Drain survey contractors inspect main sewers between manholes without sending people in. They need a steerable sewer inspection crawler: a self-driving camera vehicle on a tether, worked from a van. It must show the whole wall and every joint, and look square at a defect and a little behind it. The operator must set the camera's height from the van, because one run may meet several pipe sizes. If the crawler jams, the tether is the rescue line, pulled along the pipe or up the manhole. Crews already own the drums: 9.5 mm tether, aramid strength member, six cores and an earthed screen, 110 V DC.

Sewage, grit and flooding are normal. The crawler is lowered on a hook and must be traceable from the street with a 512 Hz receiver.

The maker is a small precision machining firm. Dedicated tooling may cost 10,000 euros in all, and two fitters assemble with hand tools.

| Item | Target or limit |
|---|---|
| Volume | 120 a year |
| Round pipes | 400 to 900 mm |
| Camera on the pipe's axis | in 400 to 500 mm pipes |
| View | all round, to 120° from straight ahead |
| Speed | at least 0.2 m/s |
| Pull on wet concrete | at least 100 N |
| Ground clearance | at least 40 mm |
| Mass | at most 30 kg |
| Attitude on the hook | within 5° of level |
| Tether pull | 4.4 kN |
| Extra lamp head on the camera | 1.8 kg |
| Static load on the camera unit | 150 N |
| Sealing | IP68, 10 m of water (1 bar) |
| Supply | 110 V DC, 230 W |
| Works cost | under 9,000 euros |

---

**What the pipe demands**

1. **Grip sets the weight.** I assume friction of 0.5 on wet concrete, so a 100 N pull needs 200 N on the wheels, or about 20 kg. I aim for 24 kg: 24 × 9.81 × 0.5 = 118 N.

2. **The pipe sets the camera's rise.** With tyres 286 mm wide overall and 177 mm in diameter, the axles lie about 63 mm below the axis of a 400 mm pipe and 126 mm below that of a 500 mm pipe. The lowered camera is 29.5 mm above the axles. It must therefore rise by 33 to 97 mm.

**Driving and turning in a round invert**

3. **Wheels, not tracks.** A flat track rides on its edge in a round pipe and packs with grit. Four lugged rubber tyres stand on a 238 mm track and a 210 mm wheelbase. A small driven wheel sits between them on each side. It hangs 4.5 mm below the belly, so a ridge under the middle of the hull meets a driven wheel before it meets the belly.

4. **Steering by side speeds.** Steered axles would need more joints and seals. Turning on a dry floor with friction 0.7 takes at most 0.7 × 235 N × 0.105 m = 17 N m. That is 73 N a side, or 6.4 N m at the wheels. Each side has a bought 4.5 N m gearmotor and a 2:1 bevel pair: 4.5 × 2 × 0.9 = 8 N m, at 26 rpm.

5. **Motors lengthwise.** They are 100 mm long and the bay is 67 mm wide, so they can't lie across it. Each bevel pinion has its own bearing, which takes much of the side load off the gearhead.

6. **Gears between the axles.** Chains would need tensioners inside the sealed case. Five spur gears a side, module 1.5 with 35 teeth, need none. At the 16 N m peak a tooth takes 16 / 0.02625 = 610 N, about 610 / (9 × 1.5 × 0.37) = 120 MPa in alloy steel.

7. **Axle bearings.** They sit 24 mm apart. If one wheel carries the whole crawler, the outer bearing sees 240 × 80 / 24 = 800 N, so it is a double-row bearing.

**A hull that is also ballast**

8. **Nickel-plated brass.** Body, deck and covers come to about 13 kg. In aluminium they would be about 9 kg lighter, and the pull would fall to about 74 N. Brass also cuts fast, and the nickel protects it from sewage.

9. **Milled from solid.** Casting patterns would eat the tooling budget, and a porous casting leaks. One side cover fits both sides, which saves a set-up and a spare. Under 1 bar its 5 mm wall over the 57 mm gear pocket sees 0.5 × 0.1 × 57² / 5² = 6.5 MPa.

**Raising the camera without a sealed slide**

10. **Parallel arms.** A mast needs a long wet slide, and a scissor lift has many loaded joints. Two pairs of 170 mm arms keep the camera level, and only one shaft passes through a seal. The length puts the back cover of the lowered cradle in a notch at the hull's nose. Swinging 66° raises the camera 170 × sin 66° = 155 mm.

11. **Worm drive.** Camera unit, extra lamp and half the arms are about 5.35 kg: 5.35 × 9.81 × 0.17 = 8.9 N m. The motor gives 1.2 × 28 × 0.36 = 12 N m. The worm's lead angle is 4.8°, so it holds without a brake. Two angular contact bearings take its thrust.

12. **Laser-cut arms.** Stainless plate costs less than arms milled from bar. The six free pivots run in acetal bushes that work wet.

**Seeing all round**

13. **Roll, then pan.** Endless roll with 135° of pan each way covers the wall. Pan and tilt would need a wider frame. Both axes use the same micro gearmotor: 0.2 × 47/17 × 0.9 = 0.5 N m. A 0.9 kg fork and head, 5 mm out of balance, needs 0.04 N m; seal drag comes on top. Roll runs on two ball bearings and pan on two bronze bushes.

14. **Light.** Two 500 lm lamps sit above the camera. Four LEDs beside the lens follow the view.

**A tether that is the rescue line**

15. **Universal shackle.** A fixed plug would kink the tether at the manhole. Four pins let the plug swing from 31° down to 91° up and 45° sideways. In line, each bush carries 2,200 / (7.94 × 4.4) = 63 MPa.

16. **Potted cone.** The aramid is splayed and set in epoxy in a taper, so pulling tightens it. The cores carry no load.

**Wires and finding the crawler**

17. A loose 5 mm jumper runs through the shackle to a gland inside the hull. A converter makes 24 V. The camera's lead arches inboard of the arms, and a 12-way slip ring crosses the roll axis. The 512 Hz coil sits on the deck under PVC, because brass would weaken its signal.

**Making**

- Milled: hull pieces, cradle, fork, head, motor mount, worm block, yoke.
- Turned: axles, pivots, spacers, rims, pins, plug. Keyways and hexagons follow.
- Turned and hobbed: spur gears and camera gears.
- Laser cut: arms, roll plate, straps, window clamp. Round holes that carry a fit are reamed.
- Moulded on to the rims: tyres, in two moulds, the main dedicated tooling.
- Printed: gear guard.
- Bought: motors, bevel pairs, worm wheel, bearings, seals, converter, slip ring, camera module, glass, connectors. Boards are etched and reflow soldered.

**Assembly and service**

1. Press idler pins and dowels into the body. Fit axles, gears, bevel wheels and side covers.
2. Lower the motors on their mount and slide it back against its dowels, which sets both meshes.
3. Fit rear cover, yoke and shackle. Wire the open bay and fit the converter and drive board.
4. Build the deck upside down with shaft, worm drive and control board. Plug it in and close it.
5. Build the camera unit and hang it in the arms.
6. Test the hull at 1 bar over pressure and the camera under vacuum, through their valves.
7. Fit the wheels and lock the tether plug.

Wheels come off with one bolt each. The camera board is plugged in behind the cradle's back cover.

**Check against the brief**

- Volume, 120 a year: suits machining without casting tools.
- Pipes 400 to 900 mm: met for size, as with the camera on the axis of a 400 mm pipe the lamp's straps reach 86 mm above it, of 200 mm; lighting at 900 mm to be tested.
- Camera on axis, 400 to 500 mm: met, 97 mm needed of 155. At 900 mm it stays about 160 mm low.
- View: met, endless roll and 135°.
- Speed: met, 2.72 rad/s × 88.5 mm = 0.24 m/s on the flat, and 0.22 m/s in a 400 mm pipe, where the tyres run on their shoulders at a radius of about 83 mm.
- Pull: the drives give 16 / 0.0885 = 181 N; grip to be tested.
- Clearance: met under the small wheels, 46.5 mm, or 42.5 mm with the 4 mm tread worn off. The steel plug at its lower stop has 41 mm on new tyres, which squash and wear take below 40 mm, so the yoke's stop has to be raised from 31° to 28° down, for 46 mm.
- Mass: estimated 24 kg, to be weighed.
- Hanging level: estimated within 2° with the elevator down and no extra lamp, to be tested. Missed with the extra lamp on: it moves the centre of mass about 13 mm forward, only some 40 mm below the eyes, so the nose drops about 18°. Lowered separately, that lamp would need someone in the sewer to fit it, so the lamp needs its own pair of lifting grips with eyes 13 mm farther forward, screwed on in place of the standard pair and tested before the lamp's release. Room there for the hook, and past the lift arms' end screws, has to be worked out.
- Tether, 4.4 kN: to be tested straight, upward and at 45° sideways, potting included. The socket's round outside trims each of its ears to about 51 mm² beside the pin, and the pull enters 5.1 mm inside the ear's middle. That makes 2,200 × 5.1 / 45 + 2,200 / 51 = 292 MPa, above the yield of soft 303, so socket, knuckle and yoke are cut from 420 bar, bought hardened and tempered to yield at 600 MPa, like the pins. Sideways is harder still: at 45° a side force of 3.1 kN bends one yoke ear. At 5.8 mm thick it would see 3,110 × 21 / 129 = 506 MPa, too near that yield, so the yoke's ears are 10.8 mm thick, with the pins' heads sunk in them: 3,110 × 21 / 447 = 146 MPa. The side force also twists the knuckle, which puts 3,110 × 24 / 17.4 + 3,110 / 2 = 5,845 N on the opposite pin. That makes 5,845 × 2.5 / 49 = 298 MPa in the pin, 5,845 × 7.3 / 172 + 5,845 / 90 = 313 MPa in its ear and 5,845 × 8.7 / 202 = 252 MPa in the knuckle, all below the yield. The bush there carries 5,845 / (7.94 × 4.4) = 167 MPa, and the test must show that it keeps its shape.
- Extra lamp: the drive lifts it on estimated masses, 8.9 of 12 N m. Four M4 threads in the cradle's top take its bracket, and are packed with grease until it is fitted. Missed as a fitting: the lamp has no socket yet. Before its release, a place for the socket and a way for its wires past the roll drive have to be worked out, and the lamp's power must be found within the 230 W.
- 150 N static: lowered, the arms rest on the deck. Raised, the worm teeth see about 1.5 kN. On one tooth that is 1,500 / (14 × 1.5 × 0.35) = 204 MPa, above the roughly 150 MPa yield of cast phosphor bronze, so the wheel has to be ordered in a stronger bronze; then to be tested.
- IP68 and 10 m: to be tested in water, because over pressure in the hull doesn't load the outward-facing lips. Standard lip seals are commonly rated to about 0.5 bar, so their maker must confirm 1 bar at these low speeds, or pressure-rated seals must replace them.
- 230 W: drives and lift at peak take 192 W and the lamps 13 W. At 90 % converter efficiency that is 228 W. The camera module, the sonde and the boards use up the last 2 W, and roll and pan would exceed the limit, so while the lift, roll or pan runs, the controller holds each drive motor to 3.2 A instead of 3.6 A. That takes off 2 × 0.4 × 24 / 0.9 = 21 W and leaves 23 W for all of these, of which roll and pan take at most 9 W; to be tested.
- 512 Hz tracing: to be tested.
- Cost: not costed. Shared covers, laser-cut arms and bought drives serve it. Parts and labour have to be priced against the 9,000 euros, and tyre moulds and jigs against the 10,000 euros for tooling.
- Two fitters with hand tools: to be tried on the first crawler, press fits included.

The model doesn't have the extra lamp's lifting grips and socket, the yoke's raised stop or the worm wheel's stronger bronze yet.

Other trade-offs: the wheels have no mechanical brake, so the drivers short the motors to resist rolling. With the supply cut that can't be relied on: if gear friction alone doesn't hold the crawler on a slope, the motors need brakes. Soaked and warm, the arm bushes lose up to 0.04 of their 0.06 mm play. The roll gears bind if their centres close by about 0.14 mm, so the motor's seat and the standoff holes are cut in one jig. The roll plate still has play on its standoffs, so it is tightened with the gears running free.

design.py (build123d, millimetres) builds the pieces and their assembly, and ends with product, the parts list, where each made piece names the folder of its shop programs. Its other words: bodies: what moves as one, the first standing still; joins: how the copies of a body hold; joints: a tree, each at 0 in the pose drawn; stops: copies that meet at the end of a range; loops: pins that close a linkage; couples: gears, screws, belts and cables; rolls: how it runs on the floor; cables: drawn only; order: each copy with the way it comes from, and how far; show: about six seconds of the product at work; along: threaded on before the wire is fixed; yearly: how many are made in a year; spec: the ratings, loads, sizes and flows of such a product; drives: what moves each axis; tools: tool points with their payload. Part 1 of 4:

FILE: design.py
"""Steerable sewer inspection crawler: six driven axles, a powered camera elevator, a roll and pan camera and a swivel tether plug."""

import math
from functools import cache

from build123d import *


# ---------------------------------------------------------------- sizes
# x is to the right, y forward, z up; the rear axle is at y = 0. Sizes named _X are distances from the middle plane.
SIDES = (-1, 1)
RIGHT, LEFT, FRONT, REAR, UP, DOWN = (1, 0, 0), (-1, 0, 0), (0, 1, 0), (0, -1, 0), (0, 0, 1), (0, 0, -1)
PITCH = {1.6: 0.35, 2: 0.4, 2.5: 0.45, 3: 0.5, 4: 0.7, 5: 0.8, 6: 1}  # ISO 261 coarse
CLEAR = {1.6: 1.8, 2: 2.4, 2.5: 2.9, 3: 3.4, 4: 4.5, 5: 5.5, 6: 6.6}  # ISO 273 medium
COUNTERBORE = {2: 4.5, 3: 6, 4: 7.5}
LEAD = 0.4  # lead-in of seats and shaft ends
TIGHT = 0.006  # k5 on a bearing journal
PRESS, SPINDLE_PRESS = 0.04, 0.06
SEAT_FIT, SLIDING_FIT = 0.012, 0.01  # M7 and H7 in a bearing's seat
END_FLOAT = 0.15
SNUG = 0.02  # a dowel's hole
TRACK = 0.06  # a seal's track lies this much under the bearing's journal
SIDE_PLAY = 0.1
GROOVES = {2: (2.7, 1.5), 1.5: (2.1, 1.15), 1: (1.3, 0.78)}  # O-ring cord: groove width and depth
KEYWAYS = {5: (3, 2.3), 3: (1.8, 1.4)}  # DIN 6885 key: depth in the shaft and in the hub
CORNER = 6.5  # inside corners of deep pockets

# wheels
TYRE_D, TYRE_W, TYRE_X, TREAD, LUGS, LUG_GAP = 177, 48, 119, 4, 40, 5
AXLE_Z = TYRE_D / 2
RIM_D, RIM_W, RIM_WEB, RIM_WALL, RIM_PCD = 124, 38, 6, 4, 31
RIM_X = TYRE_X - RIM_W / 2
SPACER_D, SPACER_X, SPACER_GROOVE = 44, 68, (74, 75.1)
SMALL_D, SMALL_W, SMALL_X, SMALL_RIM_D, SMALL_LUGS, SMALL_TREAD = 84, 18, 70, 66, 24, 2.5

# gear train
MODULE, TEETH, BACKLASH = 1.5, 35, 0.1
MESH = MODULE * TEETH
AXLES_Y, IDLERS_Y = (0, 2 * MESH, 4 * MESH), (MESH, 3 * MESH)
AXLE_D, HUB_D, COLLAR_D, KEY_W = 17, 15, 20.5, 5
AXLE_BEARING, WHEEL_BEARING, AXLE_SEAL, IDLER_BEARING = (17, 30, 7), (17, 30, 10), (17, 25, 4), (10, 26, 8)
INNER_X, GEAR_X, CASE_X, OUTER_X, SEALS_X, HUB_X, AXLE_END_X = 35.5, 44, 54, 58, (68.5, 72.5), 79, 97
IDLER_X, IDLER_PIN_X = 45.5, (37, 57)
MOTOR_X, MOTOR_Y, MOTOR_D, MOTOR_PCD, MOTOR_PILOT, MOUNT_T = 16.5, 38, 32, 26, 20, 5
BEVEL_TEETH, BEVEL_FACE, BEVEL_SEAT_X, BEVEL_SCREW_Y = (15, 30), 8, (20.5, 35), 31.8
PINION_BEARING, MOUNT_REAR, MOUNT_WELL_D, MOUNT_END_SCREWS = (17, 26, 5), 24, 6.5, [(s * 30.5, 35.2) for s in SIDES]
MOUNT_FOOT, MOUNT_FOOT_X, MOUNT_FOOT_Y, MOUNT_ROOT_R, MOUNT_SCREWS_Y = 6, 11, 3, 3, (8, 17)
DOWEL, DOWEL_DEEP = (3, 10), 6
MOUNT_DOWELS = [(s * (MOUNT_FOOT_X + DOWEL[0] / 2 + 0.03), MOUNT_REAR - DOWEL[0] / 2) for s in SIDES]
MOUNT_TOP, GUARD_T, GUARD_Y, GUARD_SCREWS = AXLE_Z + MOTOR_D / 2, 1.8, -22, [(s * MOTOR_X, 33) for s in SIDES]

# body
BODY_X, BODY_REAR, BODY_BOTTOM, BODY_TOP = 44, -37, 51, 122
ARCH_X, ARCH_RISE, KEEL_R = 24, 8, 4
ARCH_R = (ARCH_X**2 + ARCH_RISE**2) / (2 * ARCH_RISE)
BODY_FRONT, NOSE_Y, NOTCH_X = 246, 205, 32
BAY_X, BAY_Y, FLOOR_Z, WELL_Z, WELL_X, WELL_Y = 33.5, (-25, 192), 70, 64, 6, 18
COVER_X, COVER_HALF, BOSS_D, BOSS_X, BOSS_NOSE_D, BOSS_NOSE_X = 59, 33.5, 41, 67, 36, 77.5
GEAR_ROOM, COVER_SEAL_R, COVER_SCREW_OFF = 28.5, 30.85, 27.5
COVER_SCREWS = [(y, s * COVER_SCREW_OFF) for y in (-COVER_SCREW_OFF, *((k + 0.5) * MESH for k in range(4)), 4 * MESH + COVER_SCREW_OFF) for s in SIDES]
REAR_T, REAR_Z, VALVE_Z, FEED_Z = 10, (63.5, 148.5), 73.5, 101
REAR_Y = BODY_REAR - REAR_T
REAR_SCREWS = [(s * x, z) for s in SIDES for x, z in ((31, 85), (17, 101), (17, 113))]  # the yoke covers the upper four
REAR_SEAL_R, REAR_SEAL_Z, GLAND_ROOM = 10, (77, FEED_Z), 16
CONVERTER, CONVERTER_Y, TERMINALS_X = (58, 37, 13), 170, (22, 27)
CARRIER_T, CARRIER_H, BRICK_HOLES = 3, 9, [(s * 23.6, t * 13.1) for s in SIDES for t in SIDES]  # quarter-brick mounting holes
HEAT_PAD, HEAT_PAD_AT, PAD_SQUEEZE = (28, 10, 1), (0, 1), 0.2  # under the motor drivers
BOARD_T, LINK_Z, EARTH_AT = 1.6, 97.2, (0, -2)

# sockets, in each board's own plane
DRIVE_SOCKETS = {"supply": (23.5, 0), "left motor": (-11, 13), "right motor": (11, 13), "link": (0, -13.5)}
CONTROL_SOCKETS = {"link": (0, -20), "tether": (-12, -35), "lift motor": (-21, -8), "camera": (12, 37), "sonde": (-3.5, 37), "angle": (-14, 37)}
CAMERA_SOCKETS = {"feed": (0, -5), "slip ring": (0, 3), "lamp": (0, 1.5), "roll motor": (7, -5)}
LED_SOCKETS = {"slip ring": (0, 13.5), "pan motor": (5, -13.5), "module": (-6, -13.5)}

# deck
DECK_TOP, DECK_SLOPE, DECK_STEP_Y, DECK_NARROW_X, DECK_FLANGE_Z = 153, 25, 104, 35, 131
DECK_NOSE = (20, 13)
HUMP_X, HUMP_Y, HUMP_TOP, SONDE_Y = 15, (100, 142), 163, (62, 99)
SADDLE_Y, SADDLE_TOP = (108, HUMP_Y[1]), 159
REST_Y = 190  # from here on the lowered lift arms lie on the deck's flanges
DECK_SCREWS, DECK_SEAT_Z = [(s * 27, y) for s in SIDES for y in (-32, 199)], 136
DECK_DOWELS, DECK_SEAL_OFF = [(12, -32.5), (0, 200)], 2.5
LEDGE_Z, BOARD_ROOM_Z, CONTROL_BOARD, CONTROL_BOARD_Y = 136, 143, (62, 84), 22
CONTROL_BOARD_HOLES = [(s * 27, y) for s in SIDES for y in (-36, 38)]
SONDE_SCREWS, SONDE_COIL_Y, SONDE_WAY_Y, SONDE_WAY_D = [(s * 11.5, 80) for s in SIDES], 80.5, 70.5, 8
DECK_SOCKET, SOCKET_FACING, DECK_EDGE = (-25, 80), (17.5, 0.5), 1
GRIP_REAR, GRIP_Z, GRIP_T, GRIP_SCREWS_Y = 24, 142, 8, (32, 64, 96)
EYE_X, EYE_Y, EYE_R, EYE_D = 61, 115, 9.5, 11  # abreast of the centre of mass, with the elevator down

# elevator
ARM, LIFT, LIFT_RANGE = 170, 40, (0, 66)
GUIDE_AT, LIFT_AT, LUG_R, LUG_X = (85, 162), (125, 143), 8, 34
LIFT_ARM_X, LIFT_ARM_T, GUIDE_ARM_X, GUIDE_ARM_T, ARM_R, ARM_HUB_R = 36.5, 8, 47.5, 6, 8.5, 10
PIVOT_D, BUSH_D, ARM_SPACER_D, SHAFT_HEX = 8, 10, 12, 10
PIVOT_PLAY = 0.06  # off the journal, so that the bush runs free when it is soaked and warm
HEX_PLAY = 0.08  # off the shaft, across flats; the end screw clamps the arm on the shoulder
PIVOT_FLANGE_D, LIFT_FLANGE_D, PIVOT_FLANGE_T, ARM_PLAY, ARM_WASHER = 15, 19, 2.4, 0.5, (5.3, 15, 1)
CRADLE_SPIGOT_D, TOP_SPIGOT_L, LIFT_SPIGOT_L, LUG_SPIGOT, SPIGOT_ROOM = 10, 16, 5, (8, 2), 0.5  # the lift pivots' threads end short of the camera's bore
GUIDE_END_X, LIFT_END_X = GUIDE_ARM_X + GUIDE_ARM_T + ARM_PLAY, LIFT_ARM_X + LIFT_ARM_T + ARM_PLAY
ARM_HEEL = 13  # it lands on the deck's flange at the top of the lift
REST_Z = round(LIFT_AT[1] - ARM_HUB_R + (ARM_HUB_R - ARM_R) * (REST_Y - 2.5 - LIFT_AT[0]) / ARM, 2)
TOP_AT = (GUIDE_AT[0] + ARM * math.cos(math.radians(LIFT)), GUIDE_AT[1] + ARM * math.sin(math.radians(LIFT)))
LINK = (LIFT_AT[0] - GUIDE_AT[0], LIFT_AT[1] - GUIDE_AT[1])
SHAFT_BEARING, SHAFT_SEAL, SHAFT_BEARING_X, SHAFT_SEALS_X = (12, 21, 5), (12, 22, 4), 20, 30.5
WORM_MODULE, WORM_D, WHEEL_TEETH, WHEEL_W, WHEEL_HUB_D, WHEEL_PIN_X = 1.5, 18, 28, 14, 20, 11.5
WHEEL_PIN, PULLING_THREAD = (4, 28), (2.5, 5)
WORM_ANGLE = math.degrees(math.asin(WORM_MODULE / WORM_D))
WORM_LEAD = math.pi * WORM_MODULE / math.cos(math.radians(WORM_ANGLE))
WHEEL_D = WHEEL_TEETH * WORM_LEAD / math.pi
WORM_Z = LIFT_AT[1] - (WHEEL_D + WORM_D) / 2
WORM_REAR_BEARING, WORM_FRONT_BEARING, WORM_SHIM = (10, 22, 6), (8, 22, 7), 0.5
WORM_HALF, WORM_BEARINGS, WORM_END = 12, (-27, 17), 27  # along the worm, from the cross shaft
BLOCK_X, BLOCK_Z, BLOCK_R, FLANGE_T, FLANGE_SCREW, LIFT_MOTOR_PCD = 30, 107, 13, 5, (18, 115), 17
BLOCK_SCREWS = [(s * 25, LIFT_AT[0] + y) for s in SIDES for y in (-21, 20)]
SENSOR_X, SENSOR_T, SENSOR_CASE_T, SENSOR_EAR, SENSOR_HUB_D, SENSOR_SCREW_AT = -16, 8, 3.9, 18, 20, 6
LEAD_D, CLIP_AT, CLIP_REACH, CLIP_T = 5.5, (-27, -33), 10.5, 0.8  # the camera's lead, and its clip on the back cover

# cradle, from the top pivot of the guide arms
CRADLE_X, CRADLE_Y, CRADLE_Z, CAMERA_Z = 30, (-10, 69), (-74, 6), -44
CRADLE_BORE, CRADLE_FLOOR_Y, CRADLE_MOUTH, HATCH_D, TEST_VALVE_Y = 46, 0, (48, 60), 29, 33
CHEEK_X, CHEEK_TOP, CRADLE_BEVEL = 14.5, 8, 7  # the cheeks rise over the top pivots on each side of the lamp's foot
BACK_T, BACK_X, BACK_Z, BACK_SHOULDER_Z, BACK_R, ELBOW_Z = 16, 28, (-70, -12), -42, 13, -57
BACK_MID_Z, BACK_SCREW_X, BACK_SCREW_SEAT = -49, 22, 5
SKID, SKID_R, SKID_SCREW_X = (32, 20), (8, 3), 22
LAMP_D, LAMP_L, LAMP_AT, CAP_D, CAP_L, STRAP_X, STRAP_T = 30, 62, (8, 24), 31, 18, 9.5, 3
LED_X, LED_FLOOR, LED_D, GLASS_AT, GLASS_D, STEM_D, STEM_Z, CAP_THREAD = 21.5, 5.5, 13, 10.5, 15, 8, (-3, 15), 11
FOOT_Y, FOOT_H, FOOT_SCREWS, STRAP_SCREW = (-7, 40), 10, [(s * 5, 34) for s in SIDES], (12.5, 9.3)
EXTRA_LAMP_SCREWS = [(s * 22, y) for s in SIDES for y in (30, 50)]  # in the cheeks' tops, for the extra lamp's bracket

# camera; _Y of the roll parts from the top pivot, the fork and head from the pan axis
HOUSING_D, HOUSING_Y, HOUSING_SCREW_Y = 60, (54, 88), 64
ROLL_BEARING, ROLL_BEARINGS_Y, ROLL_SEAL, ROLL_SEAL_Y = (17, 26, 5), (54, 74), (22, 30, 7), 80.5
FINE_MODULE, FINE_TEETH, FINE_BACKLASH, PINION_W, PINION_AT, PINION_BORE, PINION_FLAT = 0.5, (17, 47), 0.05, 4, 4.5, 3.04, 1.02
FINE_MESH = FINE_MODULE * sum(FINE_TEETH) / 2
ROLL_GEAR_Y, ROLL_KEY, ROLL_SEAT_D, ROLL_PLATE_Y, PLATE_T, POST_X, CAMERA_BOARD_Y = 45, (49.5, 6, 3), 15, 40, 2, 17, 10
SPINDLE_REAR, SPINDLE_BORE, CLIP_GROOVE = 42.5, 9, (14.3, 1.1)  # DIN 471 15 x 1
MICRO_SCREW_X, SLIP_SCREW_X, SLIP_ROTOR_D = 4.5, 9, 8
MICRO_SEAT_D, MICRO_SEAT_LEAD, POST_HOLE_D = 4.03, 0.3, 2.6  # in the roll plate
DOG_D, DOG_LUGS, DOG_T, DOG_Y, DOG_ROOM, DOG_SLOT = 10.4, (13.6, 2.6), 1.5, 43, (11, 2.7), 3
PAN_Y, FORK_D, FORK_X, FORK_Y, FORK_GAP, FORK_FLAT, FORK_SEAT = 151, 86, 24, (-62, -42), 28.2, 40.5, 9
CHANNEL_Y, CHANNEL_R, CHANNEL_Z, FORK_SEAL_R = -48.5, 5.5, 37.3, 7.3
HORN_Y, HORN_R, HORN_Z, BUFFER, BUFFER_STUD = 34, 10, (FORK_GAP + FORK_FLAT) / 2, (10, 10), 10
BUFFERS = [(s * 8, HORN_Y, t * HORN_Z) for s in SIDES for t in SIDES]
FORK_SCREWS = [(s * 11, y) for s in SIDES for y in (CHANNEL_Y + 4, -4)]
HEAD_X, HEAD_Z, HEAD_Y, HEAD_R, HEAD_ROOM, HEAD_FLOOR_Y, HEAD_SCREW = 25, 27, (-30, 22), 14, 19, -21.5, (21.5, 22.5)
PAN_BEARING, PAN_SEAL, PAN_BEARING_Z, THRUST_Z = (8, 12, 3.5), (8, 12, 3), 20, 26.5
PAN_JOURNAL, TRUNNION_HEAD_D, TRUNNION_HEAD_Z, TRUNNION_RING_Z, TRUNNION_BORE = PAN_BEARING[0] - TRACK, 10, 29.2, 33.2, 4.5
PAN_MOTOR_Z, PAN_GEAR_Z, PAN_SCREW_Z, BRACKET_SCREW, BRACKET_T = 10, 10, 12.3, (10, 4), 11.5
PAN_RANGE, PAN_STOP_R, PAN_STOP_D, PAN_STOP_DEEP, PIN_SCREW_Y = 135, 15, 5, 2.5, 11
PIN_SCREW_Z = -HORN_Z
FACE_T, WINDOW_D, WINDOW_T, LED_BOARD_SCREW, MODULE_SCREW_X = 8, 21, 2.5, 14.8, 12.5
LENS_WAY_D, FACE_ROOM, PORT_D, PORT_GLASS_D, PORTS = 15, (29.5, 2.5), 6, 9, [(s * 13.5, t * 9) for s in SIDES for t in SIDES]  # each LED has a port of its own
PORT_GLASS_T, PIPE_D, PIPE_SEAT, PIPE_MOUTH, PORT_OPENING, PORT_FLARE = 2, 5, (7, 0.8), (4.5, 1), 8.2, 10.8

# tether swivel
SWIVEL_AT, SWIVEL_PITCH, SWIVEL_YAW, KNUCKLE, KNUCKLE_W = (-75, 107), 32, 12, 24, 22
YOKE, YOKE_T, YOKE_SCREW, EAR_X, EAR_R = 44, 7, 17, (11.2, 17), 10
PITCH_RANGE, YAW_RANGE, WING_Y, HEEL, HEEL_ANGLE = (-31, 91), (-45, 45), 10.2, 13, 30  # the knuckle's wings meet the ears' top edges and heels
SWIVEL_BUSH, PIN_THREAD, PIN_HEAD = (8, 10, 5), 10, (13, 3)
JUMPER_D, JUMPER_WAY, WEB_Y, GLAND_BOSS_D, GLAND_Y, GLAND_THREAD = 5, 12, (-16, -8), 15, -28, 10  # the jumper runs free through the middle of the knuckle
LINER = (11, JUMPER_WAY, 8)  # keeps the jumper off the metal
SOCKET_D, NUT_D, NUT_Z, SHELL_D, SHELL_END = 36, 40, (36, 68), 25, 84  # along the plug, from the yaw pin
SOCKET_ROOT, SOCKET_END, NUT_THREAD, SPIGOT_D, INSERT_D, INSERT_Z = 13, 52, 30, 22, 16, (31, 41.5)
TETHER_D, ANCHOR_NECK, SHELL_MOUTH = 9.5, (10, 73), (12, 76)


# ---------------------------------------------------------------- features
def seat_of(bearing):
    return round(bearing[1] - SEAT_FIT, 3)


def sliding_seat_of(bearing):
    """For an outer ring that stands still between shoulders, and comes out by hand."""
    return bearing[1] + SLIDING_FIT


def at(point, z, x=None):
    """A place with its z axis, and its x axis if that matters."""
    return Location(Plane(point, x_dir=x, z_dir=z))


def section(points):
    """Half section of a turned shape, from (diameter, z) corners."""
    with BuildSketch(Plane.XZ) as half:
        with BuildLine():
            Polyline([(d / 2, z) for d, z in points], close=True)
        make_face()
    return half.sketch


def turned(points):
    with BuildPart() as piece:
        revolve(section(points), Axis.Z)
    return piece.part


def holes(points, out, steps, lead=0):
    """Holes in a face that looks along out, from (diameter, depth) corners."""
    d = steps[0][0]
    mouth = [(d + 2 * lead, 0), (d, lead)] if lead else [(d, 0)]
    corners = [(0, 0), *mouth, *steps, *([(0, steps[-1][1])] if steps[-1][0] else [])]
    tool = turned([(d, -deep) for d, deep in corners])
    with Locations(*[at(p, out) for p in points]):
        add(tool, mode=Mode.SUBTRACT)


def drilled(points, out, d, deep, lead=0):
    holes(points, out, [(d, deep)], lead)


def tapped(points, out, m, deep):
    """Blind threads, with the tap drill two pitches deeper."""
    core, floor = m - PITCH[m], deep + 2 * PITCH[m]
    holes(points, out, [(m, deep), (core, deep), (core, floor), (0, floor + 0.3 * core)])


def counterbored(points, out, m, seat, deep):
    holes(points, out, [(COUNTERBORE[m], seat), (CLEAR[m], seat), (CLEAR[m], deep)])


def pad(plane, size, height, radius=0, centre=(0, 0), mode=Mode.ADD):
    """A rectangular boss or pocket with round corners."""
    with BuildSketch(plane) as outline:
        with Locations(centre):
            RectangleRounded(*size, radius) if radius else Rectangle(*size)
    extrude(outline.sketch, height, mode=mode)


def pocket(xs, ys, zs, radius=CORNER):
    pad(Plane.XY.offset(zs[0]), (xs[1] - xs[0], ys[1] - ys[0]), zs[1] - zs[0], radius, (sum(xs) / 2, sum(ys) / 2), Mode.SUBTRACT)


def rounded_rectangle(width, length, radius):
    with BuildSketch() as outline:
        RectangleRounded(width, length, radius)
    return outline.sketch


def stadium(apart, radius):
    """Two half circles, apart along y."""
    with BuildSketch() as outline:
        SlotCenterToCenter(apart, 2 * radius, rotation=90) if apart else Circle(radius)
    return outline.sketch


def groove(place, line, cord):
    """O-ring groove in the face at place; line(grow) is its middle line, moved outward by grow."""
    width, depth = GROOVES[cord]
    with BuildPart() as tool:
        extrude(line(width / 2), depth, dir=DOWN)
        extrude(line(-width / 2), depth, dir=DOWN, mode=Mode.SUBTRACT)
    add(place * tool.part, mode=Mode.SUBTRACT)


def keyseat_floor(d, width=KEY_W):
    return d / 2 - KEYWAYS[width][0]


def keyseat(d, middle, length, width=KEY_W):
    """DIN 6885 keyway in a shaft along z, on its +x side."""
    with BuildSketch(Plane((keyseat_floor(d, width), 0, middle), x_dir=UP, z_dir=RIGHT)) as slot:
        SlotOverall(length, width)
    extrude(slot.sketch, 4, mode=Mode.SUBTRACT)


def keyway_top(d, width=KEY_W):
    return d / 2 + KEYWAYS[width][1]


def keyway(d, width=KEY_W):
    """DIN 6885 keyway through a hub along z, on its +x side."""
    with Locations((keyway_top(d, width) / 2, 0, 0)):
        Box(keyway_top(d, width), width, 300, mode=Mode.SUBTRACT)


def polar(radius, angle):
    return radius * math.cos(angle), radius * math.sin(angle)


def circle_points(pcd, count=4):
    return [polar(pcd / 2, 2 * math.pi * (k + 0.5) / count) for k in range(count)]


def half_tooth(module, teeth, backlash, radius):
    """Half the angle that a 20 degree involute tooth fills at a radius."""
    involute = lambda a: math.tan(a) - a
    pressure = math.radians(20)
    base = module * teeth / 2 * math.cos(pressure)
    return (math.pi * module / 2 - backlash) / (module * teeth) + involute(pressure) - involute(math.acos(min(base / radius, 1)))


def gear_outline(module, teeth, backlash):
    """Involute gear with a tooth on +x."""
    pitch, step = module * teeth / 2, 2 * math.pi / teeth
    low, middle, tip = [(r, half_tooth(module, teeth, backlash, r)) for r in (pitch - 0.9 * module, pitch, pitch + module)]
    root = (pitch - 1.25 * module, low[1] + 0.25 * module / pitch)
    with BuildSketch() as outline:
        with BuildLine():
            for k in range(teeth):
                corner = lambda p, side, k=k: polar(p[0], k * step + side * p[1])
                for side in SIDES:
                    Line(corner(root, side), corner(low, side))
                    ThreePointArc(corner(low, side), corner(middle, side), corner(tip, side))
                ThreePointArc(corner(tip, -1), corner(tip, 0), corner(tip, 1))
                ThreePointArc(corner(root, 1), polar(root[0], (k + 0.5) * step), corner(root, -1, k + 1))
        make_face()
    return outline.sketch


def bore(d, z0, z1, lead=LEAD):
    """Corners of a through bore with a lead-in at each end, from z1 down to z0."""
    return [(d + 2 * lead, z1), (d, z1 - lead), (d, z0 + lead), (d + 2 * lead, z0)]


def rod(d, z0, z1, lead=LEAD):
    """Corners of an outside diameter with both edges broken, from z0 up to z1."""
    return [(d - 2 * lead, z0), (d, z0 + lead), (d, z1 - lead), (d - 2 * lead, z1)]


def seal_land(d, z, cord, spigot=None):
    """Corners of an O-ring groove about z in a spigot that enters a bore of d."""
    (width, depth), spigot = (2, 1.15) if cord == 1.5 else GROOVES[cord], spigot or d - 0.05
    return [(spigot, z - width / 2), (d - 2 * depth, z - width / 2), (d - 2 * depth, z + width / 2), (spigot, z + width / 2)]


# ---------------------------------------------------------------- seal lines
def gear_case_line(radius, valley):
    with BuildSketch() as outline:
        with Locations(*[(k * MESH, 0) for k in range(5)]):
            Circle(radius)
        fillet([v for v in outline.vertices() if 5 < abs(v.Y) < radius - 1], valley)
    return outline.sketch


cover_seal_line = lambda grow: gear_case_line(COVER_SEAL_R + grow, 7 - grow)
deck_seal_line = lambda grow: rounded_rectangle(2 * (BAY_X + DECK_SEAL_OFF + grow), BAY_Y[1] - BAY_Y[0] + 2 * (DECK_SEAL_OFF + grow), CORNER + DECK_SEAL_OFF + grow)
rear_seal_line = lambda grow: stadium(REAR_SEAL_Z[1] - REAR_SEAL_Z[0], REAR_SEAL_R + grow)
sonde_seal_line = lambda grow: stadium(20, 6.8 + grow)
fork_seal_line = lambda grow: stadium(-CHANNEL_Y, FORK_SEAL_R + grow)
face_seal_line = lambda grow: rounded_rectangle(2 * (HEAD_ROOM + 2 + grow), 2 * (HEAD_ROOM + 2 + grow), CORNER + 2 + grow)
round_line = lambda ring: lambda grow: stadium(0, (ring[0] + ring[1]) / 2 + grow)
BACK_RING, CAP_RING, WINDOW_RING, YOKE_RING = (32, 1.5), (20, 1.5), (17, 1.5), (19, 1.5)
fitting_ring = lambda thread: (thread + 1, 1)
DECK_SEAL_AT = at((0, sum(BAY_Y) / 2, BODY_TOP), UP, RIGHT)
YOKE_SEAL_AT = at((0, REAR_Y, FEED_Z), REAR, RIGHT)
REAR_SEAL_AT = at((0, BODY_REAR, sum(REAR_SEAL_Z) / 2), FRONT, RIGHT)
SONDE_SEAL_AT = at((0, SONDE_COIL_Y, DECK_TOP), DOWN, RIGHT)
COVER_SEAL_AT = at((0, 0, BODY_X), DOWN, RIGHT)
BACK_SEAL_AT = at((0, CRADLE_Y[0], BACK_MID_Z), FRONT, RIGHT)
FORK_SEAL_AT = at((0, CHANNEL_Y / 2, FORK_FLAT), UP, RIGHT)
FACE_SEAL_AT = at((0, HEAD_Y[1], 0), REAR, RIGHT)
WINDOW_SEAL_AT = at((0, HEAD_Y[1] + FACE_T - WINDOW_T, 0), FRONT, RIGHT)


# ---------------------------------------------------------------- body
def make_body():
    with BuildPart() as body:
        with BuildSketch(Plane.XZ.offset(-BODY_REAR)) as profile:
            with Locations((0, (BODY_BOTTOM + BODY_TOP) / 2)):
                Rectangle(2 * BODY_X, BODY_TOP - BODY_BOTTOM)
            fillet(profile.vertices().group_by(Axis.Y)[0], KEEL_R)
            with Locations((0, BODY_BOTTOM + ARCH_RISE - ARCH_R)):
                Circle(ARCH_R, mode=Mode.SUBTRACT)  # the belly's arch clears the flow in the invert
        extrude(amount=BODY_REAR - BODY_FRONT)
        pocket((-NOTCH_X, NOTCH_X), (NOSE_Y, BODY_FRONT + 20), (BODY_BOTTOM, BODY_TOP))  # the lowered cradle nests here
        pocket((-BAY_X, BAY_X), BAY_Y, (FLOOR_Z, BODY_TOP))
        for s in SIDES:
            pocket(sorted((s * WELL_X, s * BAY_X)), (BAY_Y[0], WELL_Y), (WELL_Z, FLOOR_Z))  # wells for the bevel wheels
            out, seat = (s, 0, 0), BODY_X - INNER_X
            holes([(s * BODY_X, AXLES_Y[0], AXLE_Z)], out, [(sliding_seat_of(AXLE_BEARING), seat), (25, seat), (25, BODY_X - BAY_X + 0.5)], LEAD)
            holes([(s * BODY_X, y, AXLE_Z) for y in AXLES_Y[1:]], out, [(sliding_seat_of(AXLE_BEARING), seat), (25, seat), (25, seat + 0.5)], LEAD)
            drilled([(s * BODY_X, y, AXLE_Z) for y in IDLERS_Y], out, IDLER_BEARING[0], BODY_X - IDLER_PIN_X[0] + 0.5, LEAD)
            tapped([(s * BODY_X, y, AXLE_Z + z) for y, z in COVER_SCREWS], out, 4, 7.1)
        groove(DECK_SEAL_AT, deck_seal_line, 2)
        tapped([(x, y, BODY_TOP) for x, y in DECK_SCREWS], UP, 4, 7.5)
        dowels = [(*p, BODY_TOP) for p in DECK_DOWELS] + [(*p, FLOOR_Z) for p in MOUNT_DOWELS]
        holes(dowels, UP, [(DOWEL[0] - SNUG, DOWEL_DEEP), (2.8, DOWEL_DEEP), (2.8, DOWEL_DEEP + 1), (0, DOWEL_DEEP + 1.84)])
        tapped([(0, y, FLOOR_Z) for y in MOUNT_SCREWS_Y], UP, 4, 7.1)
        tapped([(*p, FLOOR_Z) for p in MOUNT_END_SCREWS], UP, 3, 6.3)
        tapped([(*EARTH_AT, FLOOR_Z)], UP, 3, 5.5)
        tapped([(x, CONVERTER_Y + y, FLOOR_Z) for x, y in BRICK_HOLES], UP, 3, 7.3)
        tapped([(x, BODY_REAR, z) for x, z in REAR_SCREWS], REAR, 4, 7.6)
        drilled([(0, BODY_REAR, FEED_Z)], REAR, GLAND_ROOM, BAY_Y[0] - BODY_REAR)
        drilled([(0, BODY_REAR, VALVE_Z)], REAR, 4, BAY_Y[0] - BODY_REAR)
    return body.part


def make_side_cover():
    """x runs forward from the rear axle, z outward from the middle plane; one piece serves both sides."""
    axles = [(y, 0) for y in AXLES_Y]
    with BuildPart() as cover:
        pad(Plane.XY.offset(BODY_X), (2 * BODY_FRONT - AXLES_Y[2], 2 * COVER_HALF), COVER_X - BODY_X, 6, (AXLES_Y[1], 0))
        chamfer(cover.edges().group_by(Axis.Z)[-1], 2)
        with Locations(*axles):
            add(turned([(0, COVER_X), (BOSS_D, COVER_X), (BOSS_D, BOSS_X), (BOSS_NOSE_D, BOSS_X), (BOSS_NOSE_D, BOSS_NOSE_X), (0, BOSS_NOSE_X)]))
        extrude(Pos(0, 0, BODY_X) * gear_case_line(GEAR_ROOM, 4), CASE_X - BODY_X, dir=UP, mode=Mode.SUBTRACT)
        groove(COVER_SEAL_AT, cover_seal_line, 2)  # the ring is laid in grease, which holds it while the cover goes on
        seat, seals, d = OUTER_X + WHEEL_BEARING[2] + END_FLOAT - CASE_X, SEALS_X[1] + AXLE_SEAL[2] - CASE_X, AXLE_SEAL[1]
        steps = [(sliding_seat_of(WHEEL_BEARING), seat), (d + 2 * LEAD, seat), (d, seat + LEAD), (d, seals), (AXLE_D + 2, seals), (AXLE_D + 2, BOSS_NOSE_X - CASE_X)]
        holes([(*p, CASE_X) for p in axles], DOWN, steps, LEAD)
        drilled([(y, 0, CASE_X) for y in IDLERS_Y], DOWN, IDLER_BEARING[0], IDLER_PIN_X[1] + 0.3 - CASE_X, LEAD)
        counterbored([(*p, COVER_X) for p in COVER_SCREWS], UP, 4, 5, COVER_X - BODY_X)
    return cover.part


HUB_ROOM_Z, WHEEL_ROOM_Z = LIFT_AT[1] + 12, LIFT_AT[1] + 5


def make_deck():
    (guide_y, guide_z), lift_y = GUIDE_AT, LIFT_AT[0]
    with BuildPart() as deck:
        with BuildSketch(Plane.YZ):
            Polygon((BODY_REAR, BODY_TOP), (NOSE_Y, BODY_TOP), (NOSE_Y, DECK_TOP - DECK_NOSE[1]), (NOSE_Y - DECK_NOSE[0], DECK_TOP),
                    (BODY_REAR + DECK_SLOPE, DECK_TOP), (BODY_REAR, REAR_Z[1]), align=None)
        extrude(amount=BODY_X, both=True)
        for s in SIDES:
            for end, floor in ((NOSE_Y + 20, REST_Z), (REST_Y, DECK_FLANGE_Z)):
                pocket(sorted((s * DECK_NARROW_X, s * (BODY_X + 20))), (DECK_STEP_Y, end), (floor, DECK_TOP))  # room for the lift arms
            with BuildSketch(Plane.YZ.offset(s * LUG_X)) as lug:
                with Locations(GUIDE_AT):
                    Circle(LUG_R)
                    Rectangle(2 * LUG_R, guide_z - DECK_TOP, align=(Align.CENTER, Align.MAX))
                with Locations((guide_y, DECK_TOP)):
                    Rectangle(36, 4, align=(Align.CENTER, Align.MAX))
                fillet([v for v in lug.vertices() if abs(v.Y - DECK_TOP) < 0.01 and abs(abs(v.X - guide_y) - LUG_R) < 0.01], CORNER)
            extrude(amount=s * (BODY_X - LUG_X))
        chamfer([e for e in deck.edges() if abs(e.center().X) > BODY_X - 0.01 and e.center().Z > REAR_Z[1]], DECK_EDGE)
        pad(Plane.XY.offset(DECK_TOP), (2 * HUMP_X, HUMP_Y[1] - HUMP_Y[0]), HUMP_TOP - DECK_TOP, 3, (0, sum(HUMP_Y) / 2))
        with BuildSketch(Plane.XY.offset(DECK_TOP)) as saddle:  # over the cross shaft
            for half, (rear, front) in ((HUMP_X, HUMP_Y), (DECK_NARROW_X, SADDLE_Y)):
                with Locations((0, (rear + front) / 2)):
                    RectangleRounded(2 * half, front - rear, 3)
            fillet([v for v in saddle.vertices() if abs(abs(v.X) - HUMP_X) < 0.01 and abs(v.Y - SADDLE_Y[0]) < 0.01], 3.2)
        extrude(amount=SADDLE_TOP - DECK_TOP)
        pocket((-BAY_X, BAY_X), (BAY_Y[0], 98), (BODY_TOP, LEDGE_Z))  # control board
        pocket((-22, 22), (BAY_Y[0], 66), (LEDGE_Z, BOARD_ROOM_Z))  # the board lies on its four corners
        pocket((-31.5, 31.5), (CONTROL_BOARD_Y - 31, CONTROL_BOARD_Y + 33), (LEDGE_Z, BOARD_ROOM_Z))
        pocket((-20, 20), (85, lift_y + WORM_END + 2), (BODY_TOP, LEDGE_Z))  # worm block
        pocket((-17, 17), (lift_y - 14, lift_y + 14), (LEDGE_Z, HUB_ROOM_Z))  # wheel hub and angle sensor
        pocket((-8.5, 8.5), (lift_y - 28, lift_y + 28), (LEDGE_Z, WHEEL_ROOM_Z))  # worm wheel
        pocket((-28, 28), (157, 190), (BODY_TOP, 144))  # plugs of the drive board
        for s in SIDES:
            out, d, seat, seals = (s, 0, 0), sliding_seat_of(SHAFT_BEARING), DECK_NARROW_X - SHAFT_BEARING_X + SIDE_PLAY, DECK_NARROW_X - SHAFT_SEALS_X + SHAFT_SEAL[2]
            steps = [(SHAFT_SEAL[1], seals), (d + 0.6, seals), (d, seals + 0.3), (d, seat), (17, seat), (17, DECK_NARROW_X - 12)]
            holes([(s * DECK_NARROW_X, *LIFT_AT)], out, steps, LEAD)
            drilled([(s * BODY_X, *GUIDE_AT)], out, LUG_SPIGOT[0], LUG_SPIGOT[1] + SPIGOT_ROOM)
            drilled([(s * BODY_X, *GUIDE_AT)], out, 5, BODY_X - LUG_X)  # M5
            tapped([(s * BODY_X, y, GRIP_Z) for y in GRIP_SCREWS_Y], out, 4, 7.1)
        counterbored([(x, y, DECK_TOP) for x, y in DECK_SCREWS], UP, 4, DECK_TOP - DECK_SEAT_Z, DECK_TOP - BODY_TOP)
        holes([(x, y, BODY_TOP) for x, y in DECK_DOWELS], DOWN, [(3.1, 5), (0, 5.93)])
        tapped([(x, y, BODY_TOP) for x, y in BLOCK_SCREWS], DOWN, 4, 7.1)
        tapped([(x, CONTROL_BOARD_Y + y, LEDGE_Z) for x, y in CONTROL_BOARD_HOLES], DOWN, 3, 5.3)
        tapped([(SENSOR_X + SENSOR_T / 2 - 1, lift_y + SENSOR_EAR, LEDGE_Z)], DOWN, 3, 5.8)
        tapped([(x, y, DECK_TOP) for x, y in SONDE_SCREWS], UP, 3, 6.3)
        drilled([(0, SONDE_WAY_Y, DECK_TOP)], UP, SONDE_WAY_D, DECK_TOP - LEDGE_Z)  # the coil's plug passes here
        holes([(*DECK_SOCKET, LEDGE_Z)], DOWN, [(16, 9), (10, 9), (10, DECK_TOP - LEDGE_Z)])  # M10 x 1
        drilled([(*DECK_SOCKET, DECK_TOP)], UP, *SOCKET_FACING)  # the socket's O-ring seals on this spot face
    return deck.part


def make_rear_cover():
    with BuildPart() as cover:
        pad(Plane.XZ.offset(-BODY_REAR), (2 * BODY_X, REAR_Z[1] - REAR_Z[0]), REAR_T, 2, (0, sum(REAR_Z) / 2))
        chamfer(cover.edges().group_by(Axis.Y)[0], 1)
        groove(REAR_SEAL_AT, rear_seal_line, 2)
        groove(YOKE_SEAL_AT, round_line(YOKE_RING), 1.5)
        drilled([(0, REAR_Y, FEED_Z)], REAR, GLAND_BOSS_D, REAR_T, 0.3)
        drilled([(0, REAR_Y, VALVE_Z)], REAR, 6, REAR_T)
        drilled([(s * YOKE_SCREW, REAR_Y, SWIVEL_AT[1] + t * YOKE_SCREW) for s in SIDES for t in SIDES], REAR, 4, REAR_T)
        counterbored([(x, REAR_Y, z) for x, z in REAR_SCREWS], REAR, 4, 4.5, REAR_T)
    return cover.part


def make_sonde_housing():
    with BuildPart() as housing:
        pad(Plane.XY.offset(DECK_TOP), (2 * HUMP_X, SONDE_Y[1] - SONDE_Y[0]), HUMP_TOP - DECK_TOP, 2, (0, sum(SONDE_Y) / 2))
        extrude(Pos(0, SONDE_COIL_Y, DECK_TOP) * stadium(20, 4.2), 8, dir=UP, mode=Mode.SUBTRACT)
        groove(SONDE_SEAL_AT, sonde_seal_line, 1.5)
        drilled([(x, y, HUMP_TOP) for x, y in SONDE_SCREWS], UP, CLEAR[3], HUMP_TOP - DECK_TOP)
    return housing.part


GRIP_RELIEF = 2.5  # the lift arm's hub turns behind the eye


def make_lifting_grip():
    """The right one, about its middle height; turned over it serves the left. The lowering yoke's snap hook closes in the eye."""
    outer, (neck, nose) = BODY_X + GRIP_T, (EYE_Y + s * GRIP_T / 2 for s in SIDES)
    with BuildPart() as grip:
        with BuildSketch() as plan:
            Polygon((BODY_X, GRIP_REAR), (outer, GRIP_REAR), (outer, neck), (EYE_X, neck), (EYE_X, nose), (BODY_X + GRIP_RELIEF, nose),
                    (BODY_X + GRIP_RELIEF, DECK_STEP_Y + 3), (BODY_X, DECK_STEP_Y - 2), align=None)
            fillet([v for v in plan.vertices() if (v.X, v.Y) == (outer, neck)], 3.2)
        extrude(amount=EYE_R, both=True)
        with BuildSketch(Plane.XZ.offset(-nose)):
            with Locations((EYE_X, 0)):
                Circle(EYE_R)
        extrude(amount=GRIP_T)
        drilled([(EYE_X, nose, 0)], FRONT, EYE_D, GRIP_T)
        counterbored([(outer, y, 0) for y in GRIP_SCREWS_Y], RIGHT, 4, 4, GRIP_T)
    return grip.part


PEDESTAL_H = CARRIER_H - HEAT_PAD[2] + PAD_SQUEEZE


def make_board_carrier():
    """Its pedestal leads the drivers' heat down through the converter's case to the hull."""
    with BuildPart() as carrier:
        pad(Plane.XY, CONVERTER[:2], CARRIER_T, 3)
        with Locations(*BRICK_HOLES):
            Cylinder(3.6, CARRIER_H, align=(Align.CENTER, Align.CENTER, Align.MIN))
        pad(Plane.XY, HEAT_PAD[:2], PEDESTAL_H, 1, HEAT_PAD_AT)
        drilled([(x, y, CARRIER_H) for x, y in BRICK_HOLES], UP, CLEAR[3], CARRIER_H)
    return carrier.part


def make_gear_guard():
    """An insulating tray over the bevel gears; the jumper's cores and the service loop lie in it."""
    outer, inner, high = BAY_X - 1.5, 21, AXLE_Z + 25
    under = [(inner, MOUNT_TOP), (inner + 3.5, high), (outer, high)]
    over = [(outer, high + GUARD_T), (inner + 2.3, high + GUARD_T), (inner - 1.2, MOUNT_TOP + GUARD_T)]
    with BuildPart() as guard:
        with BuildSketch(Plane.XZ.offset(-MOTOR_Y)):
            Polygon(*under, *over, *[(-x, z) for x, z in reversed(under + over)], align=None)
        extrude(amount=MOTOR_Y - GUARD_Y)
        with BuildSketch(Plane.XY.offset(MOUNT_TOP)):
            Polygon((-12, GUARD_Y), (12, GUARD_Y), (12, -16), (0, -3), (-12, -16), align=None)  # the gland, and the earth core's way down
            Polygon((-3.5, 3), (3.5, 3), (12, 19), (12, MOTOR_Y), (-12, MOTOR_Y), (-12, 19), align=None)  # the boards' link and the lift motor
        extrude(amount=GUARD_T, mode=Mode.SUBTRACT)
        drilled([(*p, MOUNT_TOP + GUARD_T) for p in GUARD_SCREWS], UP, CLEAR[3], GUARD_T)
    return guard.part


def board(outline, drills):
    with BuildPart() as bare:
        extrude(outline, BOARD_T, dir=UP)
        for d, points in drills:
            drilled([(x, y, BOARD_T) for x, y in points], UP, d, BOARD_T)
    return bare.part


DRIVE_BOARD_DRILLS = [(3.2, BRICK_HOLES)]
CONTROL_BOARD_DRILLS = [(3.2, CONTROL_BOARD_HOLES)]
CAMERA_BOARD_D, CAMERA_BOARD_DRILLS = 43, [(2.7, [(s * POST_X, 0) for s in SIDES])]
LED_BOARD_W, LED_BOARD_R = 2 * HEAD_ROOM - 1, 6
LED_BOARD_DRILLS = [(14.5, [(0, 0)]), (2.2, [(s * LED_BOARD_SCREW, t * LED_BOARD_SCREW) for s in SIDES for t in SIDES]), (2.2, [(s * MODULE_SCREW_X, 0) for s in SIDES])]


def make_drive_board():
    return board(rounded_rectangle(*CONVERTER[:2], 2), DRIVE_BOARD_DRILLS)


def make_control_board():
    return board(rounded_rectangle(*CONTROL_BOARD, 4), CONTROL_BOARD_DRILLS)


def make_camera_board():
    return board(stadium(0, CAMERA_BOARD_D / 2), CAMERA_BOARD_DRILLS)


def make_led_board():
    return board(rounded_rectangle(LED_BOARD_W, LED_BOARD_W, LED_BOARD_R), LED_BOARD_DRILLS)


# ---------------------------------------------------------------- wheel drive; z runs outward from the middle plane
HUB_KEY = ((HUB_X + AXLE_END_X) / 2, 16)
GEAR_KEY = ((GEAR_X + OUTER_X) / 2, 14)
BEVEL_KEY = (sum(BEVEL_SEAT_X) / 2, 14)
AXLE_THREAD, SEAL_CONE = 14.5, 2.5


def axle(inner_end):
    """The cone from the hub's seat to the seals' track opens their lips (ISO 6194)."""
    d, track, hub, collar, journal = AXLE_D + TIGHT, AXLE_D - TRACK, HUB_D - 0.02, INNER_X + AXLE_BEARING[2], OUTER_X + WHEEL_BEARING[2]
    with BuildPart() as shaft:
        revolve(section([*inner_end, (d, collar), (COLLAR_D, collar), (COLLAR_D, GEAR_X), (d, GEAR_X), (d, journal), (track, journal + 0.3), (track, HUB_X - SEAL_CONE), (hub, HUB_X),
                         (hub, AXLE_END_X - LEAD), (hub - 2 * LEAD, AXLE_END_X), (0, AXLE_END_X)]), Axis.Z)
        tapped([(0, 0, AXLE_END_X)], UP, 6, AXLE_THREAD)
        keyseat(AXLE_D, *GEAR_KEY)
        keyseat(HUB_D, *HUB_KEY)
    return shaft.part


def make_axle():
    return axle([(0, INNER_X), *rod(AXLE_D + TIGHT, INNER_X, GEAR_X)[:2]])


def make_drive_axle():
    hub, (clip, shoulder) = HUB_D - 0.02, BEVEL_SEAT_X
    end = clip - 2.6
    with BuildPart() as shaft:
        add(axle([(0, end), *rod(hub, end, clip)[:2], (hub, clip - 1.1), (14.3, clip - 1.1), (14.3, clip), (hub, clip), (hub, shoulder),  # DIN 471 groove
                  *rod(AXLE_D + TIGHT, shoulder, GEAR_X, 0.3)[:2]]))
        keyseat(HUB_D, *BEVEL_KEY)
    return shaft.part


GEAR_FACE = (GEAR_X + 0.5, CASE_X - 0.5)


def make_axle_gear():
    with BuildPart() as gear:
        extrude(Pos(0, 0, GEAR_FACE[0]) * gear_outline(MODULE, TEETH, BACKLASH), GEAR_FACE[1] - GEAR_FACE[0], dir=UP)
        revolve(section([(0, GEAR_X), (COLLAR_D, GEAR_X), (COLLAR_D, OUTER_X), (0, OUTER_X)]), Axis.Z)
        revolve(section([(0, GEAR_X), (0, OUTER_X), *bore(AXLE_D + 0.03, GEAR_X, OUTER_X)]), Axis.Z, mode=Mode.SUBTRACT)
        keyway(AXLE_D)
    return gear.part


def make_idler_gear():
    with BuildPart() as gear:
        extrude(Pos(0, 0, GEAR_FACE[0]) * gear_outline(MODULE, TEETH, BACKLASH), GEAR_FACE[1] - GEAR_FACE[0], dir=UP)
        holes([(0, 0, GEAR_FACE[1])], UP, [(seat_of(IDLER_BEARING), IDLER_BEARING[2]), (22, IDLER_BEARING[2]), (22, GEAR_FACE[1] - GEAR_FACE[0])], LEAD)
    return gear.part


def make_idler_pin():
    d, (inner, outer) = IDLER_BEARING[0], IDLER_PIN_X
    return turned([(0, inner), *rod(d + PRESS, inner, BODY_X)[:2], (d + PRESS, BODY_X), (13.5, BODY_X), (13.5, IDLER_X), (d + TIGHT, IDLER_X), (d + TIGHT, GEAR_FACE[1]),
                   (d - 0.03, GEAR_FACE[1] + 0.2), *rod(d - 0.03, IDLER_X, outer)[2:], (0, outer)])


MOUNT_WEB_X = MOTOR_X - circle_points(MOTOR_PCD)[0][0]

def make_motor_mount():
    """Each bevel pinion runs in a bearing of its own, bored in line with the motor's pilot, so that the gearhead is spared the teeth's side load.
    Its foot slides between two dowels until the block stops on them, which sets the mesh. A screw through each end of the block, and two in the foot, hold it down."""
    thick, seat = MOTOR_Y - MOUNT_REAR, PINION_BEARING[2] + END_FLOAT
    with BuildPart() as mount:
        pad(Plane.XZ.offset(-MOTOR_Y), (2 * BAY_X - 0.2, MOUNT_TOP - FLOOR_Z), thick, 0, (0, (MOUNT_TOP + FLOOR_Z) / 2))
        drilled([(0, MOTOR_Y, WORM_Z)], FRONT, 26, thick)  # clears the elevator's motor
        extrude(at((0, MOUNT_REAR, LINK_Z + 5), FRONT, RIGHT) * stadium(10, 2.8), thick, dir=FRONT, mode=Mode.SUBTRACT)  # way for the boards' link
        pad(Plane.XZ.offset(-MOUNT_REAR), (2 * MOUNT_FOOT_X, MOUNT_FOOT), MOUNT_REAR - MOUNT_FOOT_Y, 0, (0, FLOOR_Z + MOUNT_FOOT / 2))
        with BuildSketch(Plane.YZ):  # the foot's root blends into the web between the screws' wells
            with Locations((MOUNT_REAR - MOUNT_ROOT_R, FLOOR_Z + MOUNT_FOOT + MOUNT_ROOT_R)):
                Rectangle(MOUNT_ROOT_R, MOUNT_ROOT_R, align=(Align.MIN, Align.MAX))
                Circle(MOUNT_ROOT_R, mode=Mode.SUBTRACT)
        extrude(amount=MOUNT_WEB_X, both=True)
        drilled([(*p, MOUNT_TOP) for p in MOUNT_END_SCREWS], UP, CLEAR[3], MOUNT_TOP - FLOOR_Z)
        drilled([(0, y, FLOOR_Z + MOUNT_FOOT) for y in MOUNT_SCREWS_Y], UP, CLEAR[4], MOUNT_FOOT)
        for s in SIDES:
            drilled([(s * MOTOR_X, MOTOR_Y, AXLE_Z)], FRONT, MOTOR_PILOT, thick, LEAD)
            drilled([(s * MOTOR_X, MOUNT_REAR, AXLE_Z)], REAR, sliding_seat_of(PINION_BEARING), seat, LEAD)
            wells = [(s * MOTOR_X + u, MOTOR_Y, AXLE_Z + v) for u, v in circle_points(MOTOR_PCD)]
            holes(wells, FRONT, [(CLEAR[3], MOUNT_T), (MOUNT_WELL_D, MOUNT_T), (MOUNT_WELL_D, thick + MOUNT_ROOT_R)])
            drilled([(s * BAY_X, BEVEL_SCREW_Y, AXLE_Z)], (s, 0, 0), CLEAR[4], BAY_X - MOTOR_X)  # way for the set screw
        drilled([(*p, MOUNT_TOP) for p in GUARD_SCREWS], UP, 3, MOUNT_TOP - AXLE_Z)  # M3
    return mount.part


LABYRINTH_D, HUB_START = BOSS_NOSE_D + 1.5, HUB_X + END_FLOAT
RIM_SPIGOT = RIM_X - AXLE_END_X  # the wheel bolt clamps it on the axle's end


def make_spacer():
    outside, (near, far) = rod(SPACER_D, SPACER_X, RIM_X, 0.8), SPACER_GROOVE
    with BuildPart() as spacer:
        revolve(section([*outside[:2], (SPACER_D, near), (SPACER_D - 1, near), (SPACER_D - 1, far), (SPACER_D, far), *outside[2:],
                         *bore(HUB_D, HUB_START, RIM_X, 0.3), (LABYRINTH_D, HUB_START), (LABYRINTH_D, SPACER_X)]), Axis.Z)
        keyway(HUB_D)
        tapped([(*p, RIM_X) for p in circle_points(RIM_PCD)], UP, 5, 11.5)
    return spacer.part


def rim_section():
    """The rib keys the tyre that is moulded on to it."""
    half, inside = RIM_W / 2, RIM_D - 2 * RIM_WALL
    return [(CLEAR[6], -half - RIM_SPIGOT), *rod(HUB_D - 0.04, -half - RIM_SPIGOT, 0)[:2], (HUB_D - 0.04, -half), (RIM_D, -half), (RIM_D, -3), (RIM_D + 4, -3), (RIM_D + 4, 3), (RIM_D, 3), (RIM_D, half),
            (inside + 2, half), (inside, half - 1), (inside, RIM_WEB - half + 3), (inside - 6, RIM_WEB - half), (CLEAR[6], RIM_WEB - half)]


def make_rim():
    with BuildPart() as rim:
        revolve(section(rim_section()), Axis.Z)
        drilled([(*p, RIM_WEB - RIM_W / 2) for p in circle_points(RIM_PCD)], UP, CLEAR[5], RIM_WEB)
    return rim.part


def tyre_section(d, width, seat_d, seat_w, less=0):
    """Crowned tread, round shoulders, and walls that fall in to the rim."""
    r, half, shoulder = d / 2 - less, width / 2, width / 4
    with BuildSketch(Plane.XZ) as outline:
        with BuildLine():
            crown = ThreePointArc((r - width / 24, shoulder - half), (r, 0), (r - width / 24, half - shoulder))
            for s in SIDES:
                edge, wall = (r - width / 24, s * (half - shoulder)), (d / 2 - 0.36 * width, s * half)
                TangentArc(edge, wall, tangent=(crown % 1) if s > 0 else -(crown % 0))
                Line(wall, (seat_d / 2, s * seat_w / 2))
            Line((seat_d / 2, -seat_w / 2), (seat_d / 2, seat_w / 2))
        make_face()
    return outline.sketch


def tyre(d, width, seat_d, seat_w, tread, lugs, gap):
    """Staggered lugs on each side of a centre rib."""
    rib, low = width / 12, d / 2 - 0.3 * width
    with BuildPart() as notch:
        with BuildSketch(Plane.XZ):
            Polygon((d / 2 + 1, rib), (d / 2 + 1, width), (low, width), (low, 0.44 * width), (d / 2 - tread - 0.06 * width, 0.28 * width), (d / 2 - tread, rib), align=None)
        extrude(amount=gap / 2, both=True)
    with BuildPart() as piece:
        revolve(tyre_section(d, width, seat_d, seat_w), Axis.Z)
        with Locations(*[Rot(0, 0, (k + 0.5 * side) * 360 / lugs) * Rot(180 * side, 0, 0) for k in range(lugs) for side in (0, 1)]):
            add(notch.part, mode=Mode.SUBTRACT)
    return piece.part


def make_tyre():
    with BuildPart() as piece:
        add(tyre(TYRE_D, TYRE_W, RIM_D, RIM_W, TREAD, LUGS, LUG_GAP))
        Cylinder(RIM_D / 2 + 2, 6, mode=Mode.SUBTRACT)
    return piece.part


SMALL_RIM_W, SMALL_BOSS_D, SMALL_HUB_STEP, SMALL_HUB_END = SMALL_W - 2, 28, HUB_X + 3, AXLE_END_X - END_FLOAT


def make_small_hub():
    """It seats on the axle's cone."""
    inner, outer, seat, step = SMALL_X - SMALL_RIM_W / 2, SMALL_X + SMALL_RIM_W / 2, HUB_X - 0.8, SMALL_HUB_STEP
    with BuildPart() as hub:
        revolve(section([(SMALL_RIM_D, inner), (SMALL_RIM_D, outer), (SPACER_D, outer), *rod(SPACER_D, outer, step, 0.8)[2:], (SMALL_BOSS_D, step),
                         *rod(SMALL_BOSS_D, step, SMALL_HUB_END, 0.8)[2:], *bore(HUB_D, HUB_X, SMALL_HUB_END, 0.3)[:2], (HUB_D, HUB_X), (HUB_D + 0.65, seat),
                         (LABYRINTH_D, seat), (LABYRINTH_D, SPACER_X), (BOSS_D + 2, SPACER_X), (BOSS_D + 2, inner)]), Axis.Z)
        keyway(HUB_D)
    return hub.part


def make_small_tyre():
    return tyre(SMALL_D, SMALL_W, SMALL_RIM_D, SMALL_RIM_W, SMALL_TREAD, SMALL_LUGS, 3)


# ---------------------------------------------------------------- elevator
WORM_ROOT, WORM_TIP, WORM_HUB_D, WORM_GAP = WORM_D - 2.5 * WORM_MODULE, WORM_D + 2 * WORM_MODULE, 12.5, 1.1
WORM_END_D, WORM_CHAMFER = WORM_ROOT - 0.5, 30  # both ends are chamfered to under the root, so that the thread runs out blunt
WORM_CREST = round(WORM_HALF - (WORM_TIP - WORM_END_D) / 2 * math.tan(math.radians(WORM_CHAMFER)), 1)
WORM_BORE, WORM_FLAT, WORM_SOCKET = 6, 2.52, 9  # the motor's flatted shaft slides in it, so that the gearhead gets no thrust
FLANGE_Y = LIFT_AT[0] + WORM_BEARINGS[0] - WORM_SHIM - FLANGE_T


def worm_section():
    (rear, front), rear_d, front_d = WORM_BEARINGS, WORM_REAR_BEARING[0] + TIGHT, WORM_FRONT_BEARING[0] + TIGHT
    shoulder, end = rear + WORM_REAR_BEARING[2], front + WORM_FRONT_BEARING[2]
    return [(0, rear), *rod(rear_d, rear, 0, 0.3)[:2], (rear_d, shoulder), (WORM_HUB_D, shoulder), (WORM_HUB_D, -WORM_HALF),
            (WORM_END_D, -WORM_HALF), (WORM_TIP, -WORM_CREST), (WORM_TIP, WORM_CREST), (WORM_END_D, WORM_HALF), (11, WORM_HALF), (11, front), (front_d, front), *rod(front_d, front, end, 0.3)[2:], (0, end)]


def flatted(d, flat):
    """A motor shaft's section, with the flat on +x."""
    with BuildSketch() as outline:
        Circle(d / 2)
        with Locations((flat, 0)):
            Rectangle(d, d, align=(Align.MIN, Align.CENTER), mode=Mode.SUBTRACT)
    return outline.sketch


def make_worm():
    """Right hand, one start; z runs forward from the cross shaft."""
    rear, flank, rise = WORM_BEARINGS[0], math.tan(math.radians(20)), (WORM_TIP - WORM_ROOT) / 2 + 0.3
    with BuildPart() as turn:
        with BuildSketch(Plane.XZ):
            Polygon(*[(WORM_ROOT / 2 + up, s * (WORM_GAP / 2 + up * flank)) for up, s in ((0, -1), (rise, -1), (rise, 1), (0, 1))], align=None)
        sweep(path=Wire([Edge.make_helix(WORM_LEAD, WORM_LEAD, WORM_ROOT / 2)]), is_frenet=True)
    with BuildPart() as worm:
        revolve(section(worm_section()), Axis.Z)
        for k in range(-3, 3):
            add(Pos(0, 0, k * WORM_LEAD) * turn.part, mode=Mode.SUBTRACT)
        holes([(0, 0, rear)], DOWN, [(5, WORM_SOCKET + 1.5), (0, WORM_SOCKET + 3)])
        extrude(Pos(0, 0, rear) * flatted(WORM_BORE, WORM_FLAT), WORM_SOCKET, dir=UP, mode=Mode.SUBTRACT)
    return worm.part


SHAFT_END_X, SHAFT_CLIP_X = LIFT_ARM_X + LIFT_ARM_T - 0.3, SHAFT_BEARING_X + SHAFT_BEARING[2]


def cross_shaft_section():
    """The seals go on over a fitting sleeve that covers the hexagon and its shoulder."""
    d, track = SHAFT_BEARING[0] + TIGHT, SHAFT_BEARING[0] - TRACK
    half = [(d, SHAFT_CLIP_X - 0.3), (track, SHAFT_CLIP_X), (11.5, SHAFT_CLIP_X), (11.5, SHAFT_CLIP_X + 1.1), (track, SHAFT_CLIP_X + 1.1),  # DIN 471 groove
            *rod(track, 0, SHAFT_END_X, 1)[2:], (0, SHAFT_END_X)]
    return [*[(d, -z) for d, z in reversed(half)], *half]
